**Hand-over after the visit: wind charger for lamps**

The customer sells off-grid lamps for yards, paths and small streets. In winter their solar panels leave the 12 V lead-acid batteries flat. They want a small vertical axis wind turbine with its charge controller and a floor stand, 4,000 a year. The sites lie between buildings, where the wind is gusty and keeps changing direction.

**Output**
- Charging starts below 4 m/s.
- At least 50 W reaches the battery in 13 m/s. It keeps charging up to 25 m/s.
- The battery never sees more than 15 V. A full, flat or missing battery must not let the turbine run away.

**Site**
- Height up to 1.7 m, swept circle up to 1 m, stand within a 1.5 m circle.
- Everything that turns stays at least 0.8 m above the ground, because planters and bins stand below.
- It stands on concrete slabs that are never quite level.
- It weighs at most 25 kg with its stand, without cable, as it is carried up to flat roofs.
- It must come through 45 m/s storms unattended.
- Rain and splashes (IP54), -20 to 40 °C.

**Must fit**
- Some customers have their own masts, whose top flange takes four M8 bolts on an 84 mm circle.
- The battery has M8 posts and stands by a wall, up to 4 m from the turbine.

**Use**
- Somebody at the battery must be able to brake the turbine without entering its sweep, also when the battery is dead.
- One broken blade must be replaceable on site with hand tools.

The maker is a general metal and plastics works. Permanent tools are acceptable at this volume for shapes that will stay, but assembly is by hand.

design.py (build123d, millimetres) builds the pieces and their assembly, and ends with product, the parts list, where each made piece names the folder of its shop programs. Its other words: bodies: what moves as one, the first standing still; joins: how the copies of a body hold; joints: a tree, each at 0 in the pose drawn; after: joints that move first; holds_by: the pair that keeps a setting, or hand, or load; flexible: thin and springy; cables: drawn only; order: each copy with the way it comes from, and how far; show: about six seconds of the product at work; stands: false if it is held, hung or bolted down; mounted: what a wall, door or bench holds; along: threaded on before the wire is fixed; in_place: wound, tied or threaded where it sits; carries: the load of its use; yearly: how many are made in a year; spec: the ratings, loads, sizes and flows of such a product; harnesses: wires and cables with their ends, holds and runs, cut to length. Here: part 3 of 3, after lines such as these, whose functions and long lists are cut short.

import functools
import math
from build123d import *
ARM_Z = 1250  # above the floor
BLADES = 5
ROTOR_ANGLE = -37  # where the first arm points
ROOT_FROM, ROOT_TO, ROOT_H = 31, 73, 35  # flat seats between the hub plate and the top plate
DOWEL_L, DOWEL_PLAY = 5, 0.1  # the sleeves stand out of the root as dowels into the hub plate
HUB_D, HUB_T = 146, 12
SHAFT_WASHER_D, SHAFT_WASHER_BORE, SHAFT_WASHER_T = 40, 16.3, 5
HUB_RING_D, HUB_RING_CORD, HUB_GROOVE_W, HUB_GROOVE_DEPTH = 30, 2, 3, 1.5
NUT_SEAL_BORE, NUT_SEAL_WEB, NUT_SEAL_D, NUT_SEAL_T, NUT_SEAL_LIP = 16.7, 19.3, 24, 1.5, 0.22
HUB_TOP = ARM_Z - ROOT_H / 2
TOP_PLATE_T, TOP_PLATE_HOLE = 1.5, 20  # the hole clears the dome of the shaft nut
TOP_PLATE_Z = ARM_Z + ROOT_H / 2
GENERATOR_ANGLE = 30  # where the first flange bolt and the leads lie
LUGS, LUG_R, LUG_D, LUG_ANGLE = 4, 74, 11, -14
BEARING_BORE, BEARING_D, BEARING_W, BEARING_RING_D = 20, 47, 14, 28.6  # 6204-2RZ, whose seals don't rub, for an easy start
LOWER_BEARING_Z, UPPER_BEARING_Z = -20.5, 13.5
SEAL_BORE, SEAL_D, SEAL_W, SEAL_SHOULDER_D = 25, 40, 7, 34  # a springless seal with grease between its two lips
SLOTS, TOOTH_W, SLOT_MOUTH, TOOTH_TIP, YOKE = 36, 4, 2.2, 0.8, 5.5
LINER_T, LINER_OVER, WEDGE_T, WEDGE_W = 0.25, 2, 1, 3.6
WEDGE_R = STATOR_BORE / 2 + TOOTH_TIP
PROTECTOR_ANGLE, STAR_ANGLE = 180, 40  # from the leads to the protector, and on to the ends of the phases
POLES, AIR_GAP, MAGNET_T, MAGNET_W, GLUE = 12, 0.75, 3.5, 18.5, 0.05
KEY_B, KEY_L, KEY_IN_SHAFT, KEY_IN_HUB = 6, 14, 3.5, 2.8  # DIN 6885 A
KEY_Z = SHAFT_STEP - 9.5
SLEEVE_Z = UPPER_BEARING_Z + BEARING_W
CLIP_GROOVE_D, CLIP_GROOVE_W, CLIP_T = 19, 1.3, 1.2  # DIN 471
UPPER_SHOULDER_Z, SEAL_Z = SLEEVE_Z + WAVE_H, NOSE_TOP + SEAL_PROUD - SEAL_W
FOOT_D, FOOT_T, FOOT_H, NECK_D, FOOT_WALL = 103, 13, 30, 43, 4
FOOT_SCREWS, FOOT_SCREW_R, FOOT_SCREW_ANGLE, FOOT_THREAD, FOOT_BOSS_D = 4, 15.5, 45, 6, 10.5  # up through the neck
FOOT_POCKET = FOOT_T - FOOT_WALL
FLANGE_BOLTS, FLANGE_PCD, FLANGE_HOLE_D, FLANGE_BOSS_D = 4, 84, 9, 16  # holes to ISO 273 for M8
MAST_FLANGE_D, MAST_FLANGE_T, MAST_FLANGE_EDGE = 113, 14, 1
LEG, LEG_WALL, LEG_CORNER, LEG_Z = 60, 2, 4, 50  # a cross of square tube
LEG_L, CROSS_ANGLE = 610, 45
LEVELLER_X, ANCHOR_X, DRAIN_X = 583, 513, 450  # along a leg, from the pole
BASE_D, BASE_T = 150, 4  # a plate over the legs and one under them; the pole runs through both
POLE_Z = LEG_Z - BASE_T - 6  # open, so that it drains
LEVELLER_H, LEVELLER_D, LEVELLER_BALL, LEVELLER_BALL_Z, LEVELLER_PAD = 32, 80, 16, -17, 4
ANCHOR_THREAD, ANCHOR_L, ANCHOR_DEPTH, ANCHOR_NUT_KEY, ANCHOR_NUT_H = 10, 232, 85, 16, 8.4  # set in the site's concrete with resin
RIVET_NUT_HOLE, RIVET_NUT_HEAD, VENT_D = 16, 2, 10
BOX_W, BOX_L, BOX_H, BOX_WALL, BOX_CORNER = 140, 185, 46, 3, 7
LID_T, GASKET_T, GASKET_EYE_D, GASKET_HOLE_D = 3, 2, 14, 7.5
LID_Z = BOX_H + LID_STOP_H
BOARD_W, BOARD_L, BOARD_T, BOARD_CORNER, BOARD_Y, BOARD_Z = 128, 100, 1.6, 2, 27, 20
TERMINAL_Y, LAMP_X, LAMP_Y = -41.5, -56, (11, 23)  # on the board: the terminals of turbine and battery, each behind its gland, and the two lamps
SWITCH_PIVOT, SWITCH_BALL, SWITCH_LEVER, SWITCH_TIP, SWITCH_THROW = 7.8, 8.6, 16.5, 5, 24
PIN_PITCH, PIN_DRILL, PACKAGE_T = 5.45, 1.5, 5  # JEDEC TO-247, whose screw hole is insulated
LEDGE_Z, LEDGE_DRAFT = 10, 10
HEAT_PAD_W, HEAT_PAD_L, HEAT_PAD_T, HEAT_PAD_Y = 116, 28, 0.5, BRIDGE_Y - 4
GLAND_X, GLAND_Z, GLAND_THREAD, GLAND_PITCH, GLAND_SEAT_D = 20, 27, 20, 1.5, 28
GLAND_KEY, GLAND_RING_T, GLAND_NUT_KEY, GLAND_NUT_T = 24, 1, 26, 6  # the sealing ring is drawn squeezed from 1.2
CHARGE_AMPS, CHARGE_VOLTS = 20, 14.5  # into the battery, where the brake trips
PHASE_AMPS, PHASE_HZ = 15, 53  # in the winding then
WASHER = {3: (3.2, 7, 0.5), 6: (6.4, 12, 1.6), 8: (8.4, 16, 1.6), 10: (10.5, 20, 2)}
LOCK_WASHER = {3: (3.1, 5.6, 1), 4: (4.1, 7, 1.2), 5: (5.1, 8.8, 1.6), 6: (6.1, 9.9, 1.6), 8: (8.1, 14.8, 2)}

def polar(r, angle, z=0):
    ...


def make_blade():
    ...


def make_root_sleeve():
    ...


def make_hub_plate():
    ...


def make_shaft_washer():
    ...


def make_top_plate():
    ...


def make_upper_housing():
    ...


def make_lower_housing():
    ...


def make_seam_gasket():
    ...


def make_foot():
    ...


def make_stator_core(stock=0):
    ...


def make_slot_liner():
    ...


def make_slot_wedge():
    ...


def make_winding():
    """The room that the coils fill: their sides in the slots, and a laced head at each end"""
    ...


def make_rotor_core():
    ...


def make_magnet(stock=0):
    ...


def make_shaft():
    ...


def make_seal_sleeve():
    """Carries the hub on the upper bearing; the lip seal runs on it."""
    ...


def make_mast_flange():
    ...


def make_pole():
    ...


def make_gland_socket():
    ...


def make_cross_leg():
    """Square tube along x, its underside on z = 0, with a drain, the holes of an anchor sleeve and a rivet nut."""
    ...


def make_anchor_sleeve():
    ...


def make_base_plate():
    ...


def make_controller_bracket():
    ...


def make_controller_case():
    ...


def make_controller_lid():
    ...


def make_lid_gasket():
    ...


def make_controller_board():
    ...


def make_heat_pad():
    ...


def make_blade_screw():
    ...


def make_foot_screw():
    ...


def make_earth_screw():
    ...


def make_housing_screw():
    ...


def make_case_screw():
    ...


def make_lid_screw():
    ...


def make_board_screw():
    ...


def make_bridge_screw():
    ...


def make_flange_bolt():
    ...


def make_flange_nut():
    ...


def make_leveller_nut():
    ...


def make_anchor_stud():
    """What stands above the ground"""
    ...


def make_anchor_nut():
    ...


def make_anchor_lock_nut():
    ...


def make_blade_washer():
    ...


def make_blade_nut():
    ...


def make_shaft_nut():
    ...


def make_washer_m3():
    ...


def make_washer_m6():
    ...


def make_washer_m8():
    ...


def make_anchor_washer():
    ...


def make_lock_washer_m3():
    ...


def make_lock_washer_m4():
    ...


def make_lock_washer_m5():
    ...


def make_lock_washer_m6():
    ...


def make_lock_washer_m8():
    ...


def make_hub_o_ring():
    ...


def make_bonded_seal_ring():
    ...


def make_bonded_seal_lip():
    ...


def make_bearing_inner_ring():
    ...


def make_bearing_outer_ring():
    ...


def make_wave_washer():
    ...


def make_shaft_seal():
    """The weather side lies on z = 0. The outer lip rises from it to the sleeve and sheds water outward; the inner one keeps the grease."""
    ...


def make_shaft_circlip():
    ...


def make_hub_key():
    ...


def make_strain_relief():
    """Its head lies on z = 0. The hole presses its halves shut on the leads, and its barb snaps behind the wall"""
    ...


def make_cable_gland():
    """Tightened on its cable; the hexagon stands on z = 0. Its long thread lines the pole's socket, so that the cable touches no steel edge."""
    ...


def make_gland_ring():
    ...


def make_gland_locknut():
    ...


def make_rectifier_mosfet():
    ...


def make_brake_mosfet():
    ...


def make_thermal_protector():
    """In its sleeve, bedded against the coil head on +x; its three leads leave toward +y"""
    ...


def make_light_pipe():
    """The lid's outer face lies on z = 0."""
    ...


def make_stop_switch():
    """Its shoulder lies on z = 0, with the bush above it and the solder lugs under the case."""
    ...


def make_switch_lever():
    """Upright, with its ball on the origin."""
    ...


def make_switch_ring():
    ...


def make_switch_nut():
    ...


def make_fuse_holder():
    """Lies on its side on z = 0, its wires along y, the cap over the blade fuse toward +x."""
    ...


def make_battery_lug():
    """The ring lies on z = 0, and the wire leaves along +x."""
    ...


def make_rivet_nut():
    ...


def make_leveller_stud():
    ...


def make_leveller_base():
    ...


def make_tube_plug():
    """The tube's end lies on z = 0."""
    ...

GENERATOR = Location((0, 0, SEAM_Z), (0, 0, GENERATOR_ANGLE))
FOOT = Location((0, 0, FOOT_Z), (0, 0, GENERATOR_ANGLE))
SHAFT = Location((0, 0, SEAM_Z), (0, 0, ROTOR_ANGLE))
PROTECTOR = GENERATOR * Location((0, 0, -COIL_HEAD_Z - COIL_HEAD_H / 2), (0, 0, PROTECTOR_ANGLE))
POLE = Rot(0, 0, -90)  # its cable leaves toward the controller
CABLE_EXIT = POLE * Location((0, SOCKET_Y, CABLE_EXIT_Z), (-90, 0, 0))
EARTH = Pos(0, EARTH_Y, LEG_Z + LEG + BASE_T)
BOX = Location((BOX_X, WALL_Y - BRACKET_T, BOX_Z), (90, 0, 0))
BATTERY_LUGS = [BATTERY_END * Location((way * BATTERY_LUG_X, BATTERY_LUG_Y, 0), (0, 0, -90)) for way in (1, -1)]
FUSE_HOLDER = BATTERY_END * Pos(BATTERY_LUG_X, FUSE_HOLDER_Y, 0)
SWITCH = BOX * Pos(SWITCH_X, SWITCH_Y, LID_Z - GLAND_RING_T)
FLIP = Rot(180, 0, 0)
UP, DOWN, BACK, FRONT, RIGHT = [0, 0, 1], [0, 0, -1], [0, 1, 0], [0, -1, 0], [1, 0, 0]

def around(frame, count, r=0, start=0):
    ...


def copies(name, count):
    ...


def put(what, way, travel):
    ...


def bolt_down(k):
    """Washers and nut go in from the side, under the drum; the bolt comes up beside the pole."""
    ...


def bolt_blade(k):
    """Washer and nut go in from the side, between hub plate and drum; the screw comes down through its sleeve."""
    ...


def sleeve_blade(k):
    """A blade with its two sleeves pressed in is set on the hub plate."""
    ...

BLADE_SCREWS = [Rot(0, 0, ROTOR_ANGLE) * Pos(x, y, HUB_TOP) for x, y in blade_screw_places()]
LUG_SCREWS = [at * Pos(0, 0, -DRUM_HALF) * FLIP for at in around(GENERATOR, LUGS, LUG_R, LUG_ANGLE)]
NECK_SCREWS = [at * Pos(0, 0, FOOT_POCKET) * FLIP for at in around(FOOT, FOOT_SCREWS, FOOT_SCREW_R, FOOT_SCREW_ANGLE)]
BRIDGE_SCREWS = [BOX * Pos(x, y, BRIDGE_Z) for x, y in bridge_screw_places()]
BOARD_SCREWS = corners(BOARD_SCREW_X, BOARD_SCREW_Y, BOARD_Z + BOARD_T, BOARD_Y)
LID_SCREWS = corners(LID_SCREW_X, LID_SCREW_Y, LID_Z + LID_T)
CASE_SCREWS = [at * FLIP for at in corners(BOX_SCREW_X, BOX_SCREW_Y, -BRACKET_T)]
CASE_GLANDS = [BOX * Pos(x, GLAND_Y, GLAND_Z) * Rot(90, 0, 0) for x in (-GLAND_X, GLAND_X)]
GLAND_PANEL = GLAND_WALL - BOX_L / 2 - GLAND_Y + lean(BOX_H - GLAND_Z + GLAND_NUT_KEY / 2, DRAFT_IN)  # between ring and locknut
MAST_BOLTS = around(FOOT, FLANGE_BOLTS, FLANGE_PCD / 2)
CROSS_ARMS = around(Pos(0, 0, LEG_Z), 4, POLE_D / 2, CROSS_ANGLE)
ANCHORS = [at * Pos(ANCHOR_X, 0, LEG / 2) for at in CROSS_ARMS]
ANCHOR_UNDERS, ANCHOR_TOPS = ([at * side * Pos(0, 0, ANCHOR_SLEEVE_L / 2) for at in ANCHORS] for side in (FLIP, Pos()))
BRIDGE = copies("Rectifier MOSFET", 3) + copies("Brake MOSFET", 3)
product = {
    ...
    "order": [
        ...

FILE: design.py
        {"group": "controller", "steps": [
            {"put": ["Controller case-1"]},
            put("Controller bracket-1", BACK, 20),
            put(copies("Case screw", 4), BACK, 20),
            put("Heat pad-1", FRONT, BOX_H),
            put("@board", FRONT, BOX_H),
            put(copies("Washer M3", 4), FRONT, BOX_H),
            put(copies("Lock washer M3", len(BRIDGE) + 4), FRONT, BOX_H),
            put(copies("Bridge screw", len(BRIDGE)), FRONT, BOX_H),
            put(copies("Board screw", 4), FRONT, BOX_H),
            put(copies("Gland ring", 2), DOWN, 20),
            put(copies("Cable gland", 2), DOWN, 20),
            {"put": copies("Gland locknut", 2), "path": [[0, 0, 12], [0, -BOX_H, 0]]},
        ]},
        put("@controller", FRONT, 30),
        put(["Fuse holder-1", *copies("Battery lug", 2)], UP, 20),
        put("Lid gasket-1", FRONT, 20),
        {"group": "lid", "steps": [
            {"put": ["Controller lid-1"]},
            put(copies("Light pipe", 2), FRONT, 30),
            put("Switch ring-1", BACK, 15),
            put(["Stop switch-1", "Switch lever-1"], BACK, 35),
            put("Switch nut-1", FRONT, 30),
        ]},
        put("@lid", FRONT, 35),
        put(copies("Lock washer M4", 4), FRONT, 20),
        put(copies("Lid screw", 4), FRONT, 20),
        {"group": "stator", "steps": [
            {"put": ["Stator core-1"]},
            put(copies("Slot liner", SLOTS), UP, 35),
            {"put": ["Winding-1"], "in_place": "wound"},
            put(copies("Slot wedge", SLOTS), UP, 45),
            put("Thermal protector-1", polar(-1, GENERATOR_ANGLE + PROTECTOR_ANGLE), 15),
        ]},
        {"group": "magnet rotor", "steps": [
            {"put": ["Shaft-1"]},
            put("Rotor core-1", DOWN, 45),
            put(copies("Magnet", POLES), UP, 35),
            put(["Bearing inner ring-1", "Bearing outer ring-1"], DOWN, 25),
            put("Shaft circlip-1", DOWN, 10),
            put(["Bearing inner ring-2", "Bearing outer ring-2"], UP, 75),  # both bearings are pressed on by their inner rings, and slide into the housings
        ]},
        {"group": "cover", "steps": [{"put": ["Upper housing-1"]}, put("Shaft seal-1", UP, 15)]},
        {"group": "generator", "steps": [
            {"put": ["Lower housing-1"]},
            put("@stator", UP, 40),
            put("@magnet rotor", UP, 60),  # lowered between centres, the lower one reaching up through the open well, so that no magnet touches a tooth
            put("Wave washer-1", UP, 60),
            put("Seam gasket-1", UP, 40),
            put("@cover", UP, 85),
            put(copies("Lock washer M5", LUGS), DOWN, 15),
            put(copies("Housing screw", LUGS), DOWN, 55),
            put("Foot-1", DOWN, 20),  # the leads slide freely through its empty hole
            put("Strain relief-1", DOWN, 20),  # shut round the leads with pliers, and pressed in with them
            put(copies("Lock washer M6", FOOT_SCREWS), DOWN, 20),
            put(copies("Foot screw", FOOT_SCREWS), DOWN, 50),
            put("Seal sleeve-1", UP, 55),
            put("Hub key-1", polar(1, ROTOR_ANGLE), 15),
            put("Hub plate-1", UP, 45),
            put("Hub O-ring-1", UP, 30),
            put("Shaft washer-1", UP, 25),
            put(["Bonded seal ring-1", "Bonded seal lip-1"], UP, 25),
            put("Shaft nut-1", UP, 25),
        ]},
        put("@generator", UP, 60),
        *(step for k in range(FLANGE_BOLTS) for step in bolt_down(k)),
        *(step for k in range(1, BLADES + 1) for step in sleeve_blade(k)),
        put("Top plate-1", UP, 30),
        *(step for k in range(len(BLADE_SCREWS)) for step in bolt_blade(k)),
    ],
    "show": [{"move": {"rotor": 144}, "seconds": 1.5}, {"move": {"rotor": 1008}, "seconds": 3.5, "steady": True},
             {"move": {"rotor": 1080, "stop switch": SWITCH_THROW}, "seconds": 1}],
    "stands": False, "mounted": [*copies("Anchor stud", 4), "Controller bracket-1"],  # the studs are set in concrete, and the bracket is screwed to a wall
    "carries": [{"on": ["Hub plate-1"], "newtons": 65, "way": BACK}],  # thrust of the rated wind, 13 m/s
    "spec": {
        "size": [None, None, 1507],
        "grams": 25000,
        "volts": 12, "amps": CHARGE_AMPS, "watts": CHARGE_AMPS * CHARGE_VOLTS, "hz": PHASE_HZ, "ip": 54,  # the most that it charges with, at cut-out
        "rated_wind": 13, "rated_rpm": 260, "rated_shaft_watts": 90, "rated_watts": 65,  # into the battery; worked out, not measured
        "starting_wind": 2, "cut_in_wind": 3, "cut_out_wind": 25, "cut_out_rpm": 120 * PHASE_HZ / POLES, "survival_wind": 45, "most_rpm": 1400,
        "mates": [["Foot-1", f"PCD {FLANGE_PCD}"], *([gland, f"gland M{GLAND_THREAD}"] for gland in copies("Cable gland", 3)),
                  *([lug, "lug M8"] for lug in copies("Battery lug", 2))],
        "loads": [  # survival wind, 45 m/s, bolted down
            {"on": "Hub plate-1", "newtons": 800, "way": BACK},
            {"on": "Blade-1", "newtons": 200, "way": polar(1, ROTOR_ANGLE + 90), "at": polar(310, ROTOR_ANGLE, ARM_Z)},
            # its own mass at cut-out; running free, the five blades pull against each other with 5200 N, which reaches no further than the hub
            {"on": "Blade-1", "newtons": 750, "way": polar(1, ROTOR_ANGLE), "at": polar(310, ROTOR_ANGLE, ARM_Z)},
            {"joint": "rotor", "newton_metres": 30},  # the shorted winding's peak, 28 N m, rounded up
        ],
    },
}

if __name__ == "__main__":
    blade, magnet, liner, wedge = make_blade(), make_magnet(), make_slot_liner(), make_slot_wedge()
    inner_ring, outer_ring, gland = make_bearing_inner_ring(), make_bearing_outer_ring(), make_cable_gland()
    leg, anchor_sleeve, plug, rivet_nut, stud, base = make_cross_leg(), make_anchor_sleeve(), make_tube_plug(), make_rivet_nut(), make_leveller_stud(), make_leveller_base()
    blade_screw, blade_washer, flange_bolt, flange_nut = make_blade_screw(), make_blade_washer(), make_flange_bolt(), make_flange_nut()
    housing_screw, foot_screw, case_screw, lid_screw, board_screw = make_housing_screw(), make_foot_screw(), make_case_screw(), make_lid_screw(), make_board_screw()
    washer6, washer8, lock5, lock6, lock8 = make_washer_m6(), make_washer_m8(), make_lock_washer_m5(), make_lock_washer_m6(), make_lock_washer_m8()
    leveller_nut, washer3, lock4, gland_ring, gland_nut = make_leveller_nut(), make_washer_m3(), make_lock_washer_m4(), make_gland_ring(), make_gland_locknut()
    rectifier, mosfet, lock3, bridge_screw = make_rectifier_mosfet(), make_brake_mosfet(), make_lock_washer_m3(), make_bridge_screw()

    root_sleeve, blade_nut, base_plate = make_root_sleeve(), make_blade_nut(), make_base_plate()
    anchor_stud, anchor_washer, anchor_nut, anchor_lock_nut = make_anchor_stud(), make_anchor_washer(), make_anchor_nut(), make_anchor_lock_nut()
    assembly = Compound(children=[
        POLE * Pos(0, 0, POLE_Z) * make_pole(),  # Pole-1
        FOOT * Pos(0, 0, -MAST_FLANGE_T) * make_mast_flange(),  # Mast flange-1
        CABLE_EXIT * make_gland_socket(),  # Gland socket-1
        *[Pos(0, 0, z) * base_plate for z in (LEG_Z - BASE_T, LEG_Z + LEG)],  # Base plate
        *[at * leg for at in CROSS_ARMS],  # Cross leg
        *[at * Pos(LEG_L, 0, LEG / 2) * Rot(0, 90, 0) * plug for at in CROSS_ARMS],  # Tube plug
        *[at * Pos(LEVELLER_X, 0, 0) * FLIP * rivet_nut for at in CROSS_ARMS],  # Rivet nut
        *[at * Pos(LEVELLER_X, 0, LEVELLER_H - LEG_Z) * stud for at in CROSS_ARMS],  # Leveller stud
        *[at * Pos(LEVELLER_X, 0, LEVELLER_H - LEG_Z) * base for at in CROSS_ARMS],  # Leveller base
        *[at * Pos(LEVELLER_X, 0, -RIVET_NUT_HEAD) * FLIP * leveller_nut for at in CROSS_ARMS],  # Leveller nut
        *[at * anchor_sleeve for at in ANCHORS],  # Anchor sleeve
        *[at * Pos(ANCHOR_X, 0, -LEG_Z) * FLIP * anchor_stud for at in CROSS_ARMS],  # Anchor stud
        *[at * anchor_washer for at in ANCHOR_UNDERS + ANCHOR_TOPS],  # Anchor washer
        *[at * Pos(0, 0, WASHER[ANCHOR_THREAD][2]) * anchor_nut for at in ANCHOR_UNDERS],  # Anchor nut
        *[at * Pos(0, 0, WASHER[ANCHOR_THREAD][2]) * anchor_lock_nut for at in ANCHOR_TOPS],  # Anchor lock nut
        BOX * make_controller_bracket(),  # Controller bracket-1
        FOOT * make_foot(),  # Foot-1
        FOOT * Pos(0, 0, FOOT_POCKET) * FLIP * make_strain_relief(),  # Strain relief-1
        GENERATOR * make_lower_housing(),  # Lower housing-1
        GENERATOR * make_upper_housing(),  # Upper housing-1
        GENERATOR * make_seam_gasket(),  # Seam gasket-1
        GENERATOR * make_stator_core(),  # Stator core-1
        *[at * liner for at in around(GENERATOR, SLOTS)],  # Slot liner
        *[at * wedge for at in around(GENERATOR, SLOTS, WEDGE_R + WEDGE_T / 2)],  # Slot wedge
        GENERATOR * make_winding(),  # Winding-1
        PROTECTOR * make_thermal_protector(),  # Thermal protector-1
        *[GENERATOR * Pos(0, 0, z) * outer_ring for z in (LOWER_BEARING_Z, UPPER_BEARING_Z)],  # Bearing outer ring
        *[SHAFT * Pos(0, 0, z) * inner_ring for z in (LOWER_BEARING_Z, UPPER_BEARING_Z)],  # Bearing inner ring
        GENERATOR * Pos(0, 0, SLEEVE_Z) * make_wave_washer(),  # Wave washer-1
        GENERATOR * Pos(0, 0, SEAL_Z + SEAL_W) * FLIP * make_shaft_seal(),  # Shaft seal-1
        SHAFT * make_shaft(),  # Shaft-1
        SHAFT * make_rotor_core(),  # Rotor core-1
        *[at * magnet for at in around(SHAFT, POLES)],  # Magnet
        SHAFT * Pos(0, 0, LOWER_BEARING_Z - CLIP_T) * make_shaft_circlip(),  # Shaft circlip-1
        SHAFT * Pos(0, 0, SLEEVE_Z) * make_seal_sleeve(),  # Seal sleeve-1
        SHAFT * Pos(BEARING_BORE / 2 - KEY_IN_SHAFT, 0, KEY_Z) * Rot(0, 90, 0) * make_hub_key(),  # Hub key-1
        Location((0, 0, HUB_TOP), (0, 0, ROTOR_ANGLE)) * make_hub_plate(),  # Hub plate-1
        Pos(0, 0, HUB_TOP - HUB_GROOVE_DEPTH / 2) * make_hub_o_ring(),  # Hub O-ring-1
        Pos(0, 0, HUB_TOP) * make_shaft_washer(),  # Shaft washer-1
        Pos(0, 0, HUB_TOP + SHAFT_WASHER_T) * make_bonded_seal_ring(),  # Bonded seal ring-1
        Pos(0, 0, HUB_TOP + SHAFT_WASHER_T) * make_bonded_seal_lip(),  # Bonded seal lip-1
        Pos(0, 0, HUB_TOP + SHAFT_WASHER_T + NUT_SEAL_T) * make_shaft_nut(),  # Shaft nut-1
        *[at * blade for at in around(Pos(0, 0, ARM_Z), BLADES, 0, ROTOR_ANGLE)],  # Blade
        Location((0, 0, TOP_PLATE_Z), (0, 0, ROTOR_ANGLE)) * make_top_plate(),  # Top plate-1
        *[at * Pos(0, 0, -DOWEL_L) * root_sleeve for at in BLADE_SCREWS],  # Root sleeve
        *[at * Pos(0, 0, z) * blade_washer for z in (ROOT_H + TOP_PLATE_T, -HUB_T - WASHER[6][2]) for at in BLADE_SCREWS],  # Blade washer
        *[at * Pos(0, 0, ROOT_H + TOP_PLATE_T + WASHER[6][2]) * blade_screw for at in BLADE_SCREWS],  # Blade screw
        *[at * Pos(0, 0, -HUB_T - WASHER[6][2]) * FLIP * blade_nut for at in BLADE_SCREWS],  # Blade nut
        *[at * lock5 for at in LUG_SCREWS],  # Lock washer M5
        *[at * Pos(0, 0, LOCK_WASHER[5][2]) * housing_screw for at in LUG_SCREWS],  # Housing screw
        *[at * lock6 for at in NECK_SCREWS],  # Lock washer M6
        *[at * Pos(0, 0, LOCK_WASHER[6][2]) * foot_screw for at in NECK_SCREWS],  # Foot screw
        *[at * Pos(0, 0, z) * washer8 for z in (-MAST_FLANGE_T - WASHER[8][2], FOOT_T) for at in MAST_BOLTS],  # Washer M8
        *[at * Pos(0, 0, -MAST_FLANGE_T - WASHER[8][2]) * FLIP * Rot(0, 0, 30) * flange_bolt for at in MAST_BOLTS],  # Flange bolt
        *[at * Pos(0, 0, FOOT_T + WASHER[8][2]) * lock8 for at in MAST_BOLTS],  # Lock washer M8
        *[at * Pos(0, 0, FOOT_T + WASHER[8][2] + LOCK_WASHER[8][2]) * flange_nut for at in MAST_BOLTS],  # Flange nut
        EARTH * washer6,  # Washer M6-1
        EARTH * Pos(0, 0, WASHER[6][2]) * lock6,  # Lock washer M6-5
        EARTH * Pos(0, 0, WASHER[6][2] + LOCK_WASHER[6][2]) * make_earth_screw(),  # Earth screw-1
        BOX * make_controller_case(),  # Controller case-1
        BOX * Pos(0, HEAT_PAD_Y, LEDGE_Z) * make_heat_pad(),  # Heat pad-1
        BOX * Pos(0, BOARD_Y, BOARD_Z) * make_controller_board(),  # Controller board-1
        *[at * rectifier for at in BRIDGE_SCREWS[::2]],  # Rectifier MOSFET
        *[at * mosfet for at in BRIDGE_SCREWS[1::2]],  # Brake MOSFET
        *[at * Pos(0, 0, PACKAGE_T) * lock3 for at in BRIDGE_SCREWS],  # Lock washer M3
        *[at * Pos(0, 0, PACKAGE_T + LOCK_WASHER[3][2]) * bridge_screw for at in BRIDGE_SCREWS],  # Bridge screw
        *[at * washer3 for at in BOARD_SCREWS],  # Washer M3
        *[at * Pos(0, 0, WASHER[3][2]) * lock3 for at in BOARD_SCREWS],  # Lock washer M3
        *[at * Pos(0, 0, WASHER[3][2] + LOCK_WASHER[3][2]) * board_screw for at in BOARD_SCREWS],  # Board screw
        *[at * gland_ring for at in (*CASE_GLANDS, CABLE_EXIT)],  # Gland ring
        *[at * Pos(0, 0, GLAND_RING_T) * gland for at in (*CASE_GLANDS, CABLE_EXIT)],  # Cable gland
        *[at * Pos(0, 0, -GLAND_PANEL) * FLIP * gland_nut for at in CASE_GLANDS],  # Gland locknut
        SWITCH * make_stop_switch(),  # Stop switch-1
        SWITCH * Pos(0, 0, SWITCH_PIVOT) * Rot(-SWITCH_THROW / 2, 0, 0) * make_switch_lever(),  # Switch lever-1
        SWITCH * make_switch_ring(),  # Switch ring-1
        SWITCH * Pos(0, 0, GLAND_RING_T + LID_T) * make_switch_nut(),  # Switch nut-1
        BOX * Pos(0, 0, BOX_H) * make_lid_gasket(),  # Lid gasket-1
        BOX * Pos(0, 0, LID_Z) * make_controller_lid(),  # Controller lid-1
        *[BOX * Pos(LAMP_X, BOARD_Y + y, LID_Z + LID_T) * make_light_pipe() for y in LAMP_Y],  # Light pipe
        *[at * make_battery_lug() for at in BATTERY_LUGS],  # Battery lug
        FUSE_HOLDER * make_fuse_holder(),  # Fuse holder-1
        *[at * lock4 for at in LID_SCREWS],  # Lock washer M4
        *[at * Pos(0, 0, LOCK_WASHER[4][2]) * lid_screw for at in LID_SCREWS],  # Lid screw
        *[at * case_screw for at in CASE_SCREWS],  # Case screw
    ])
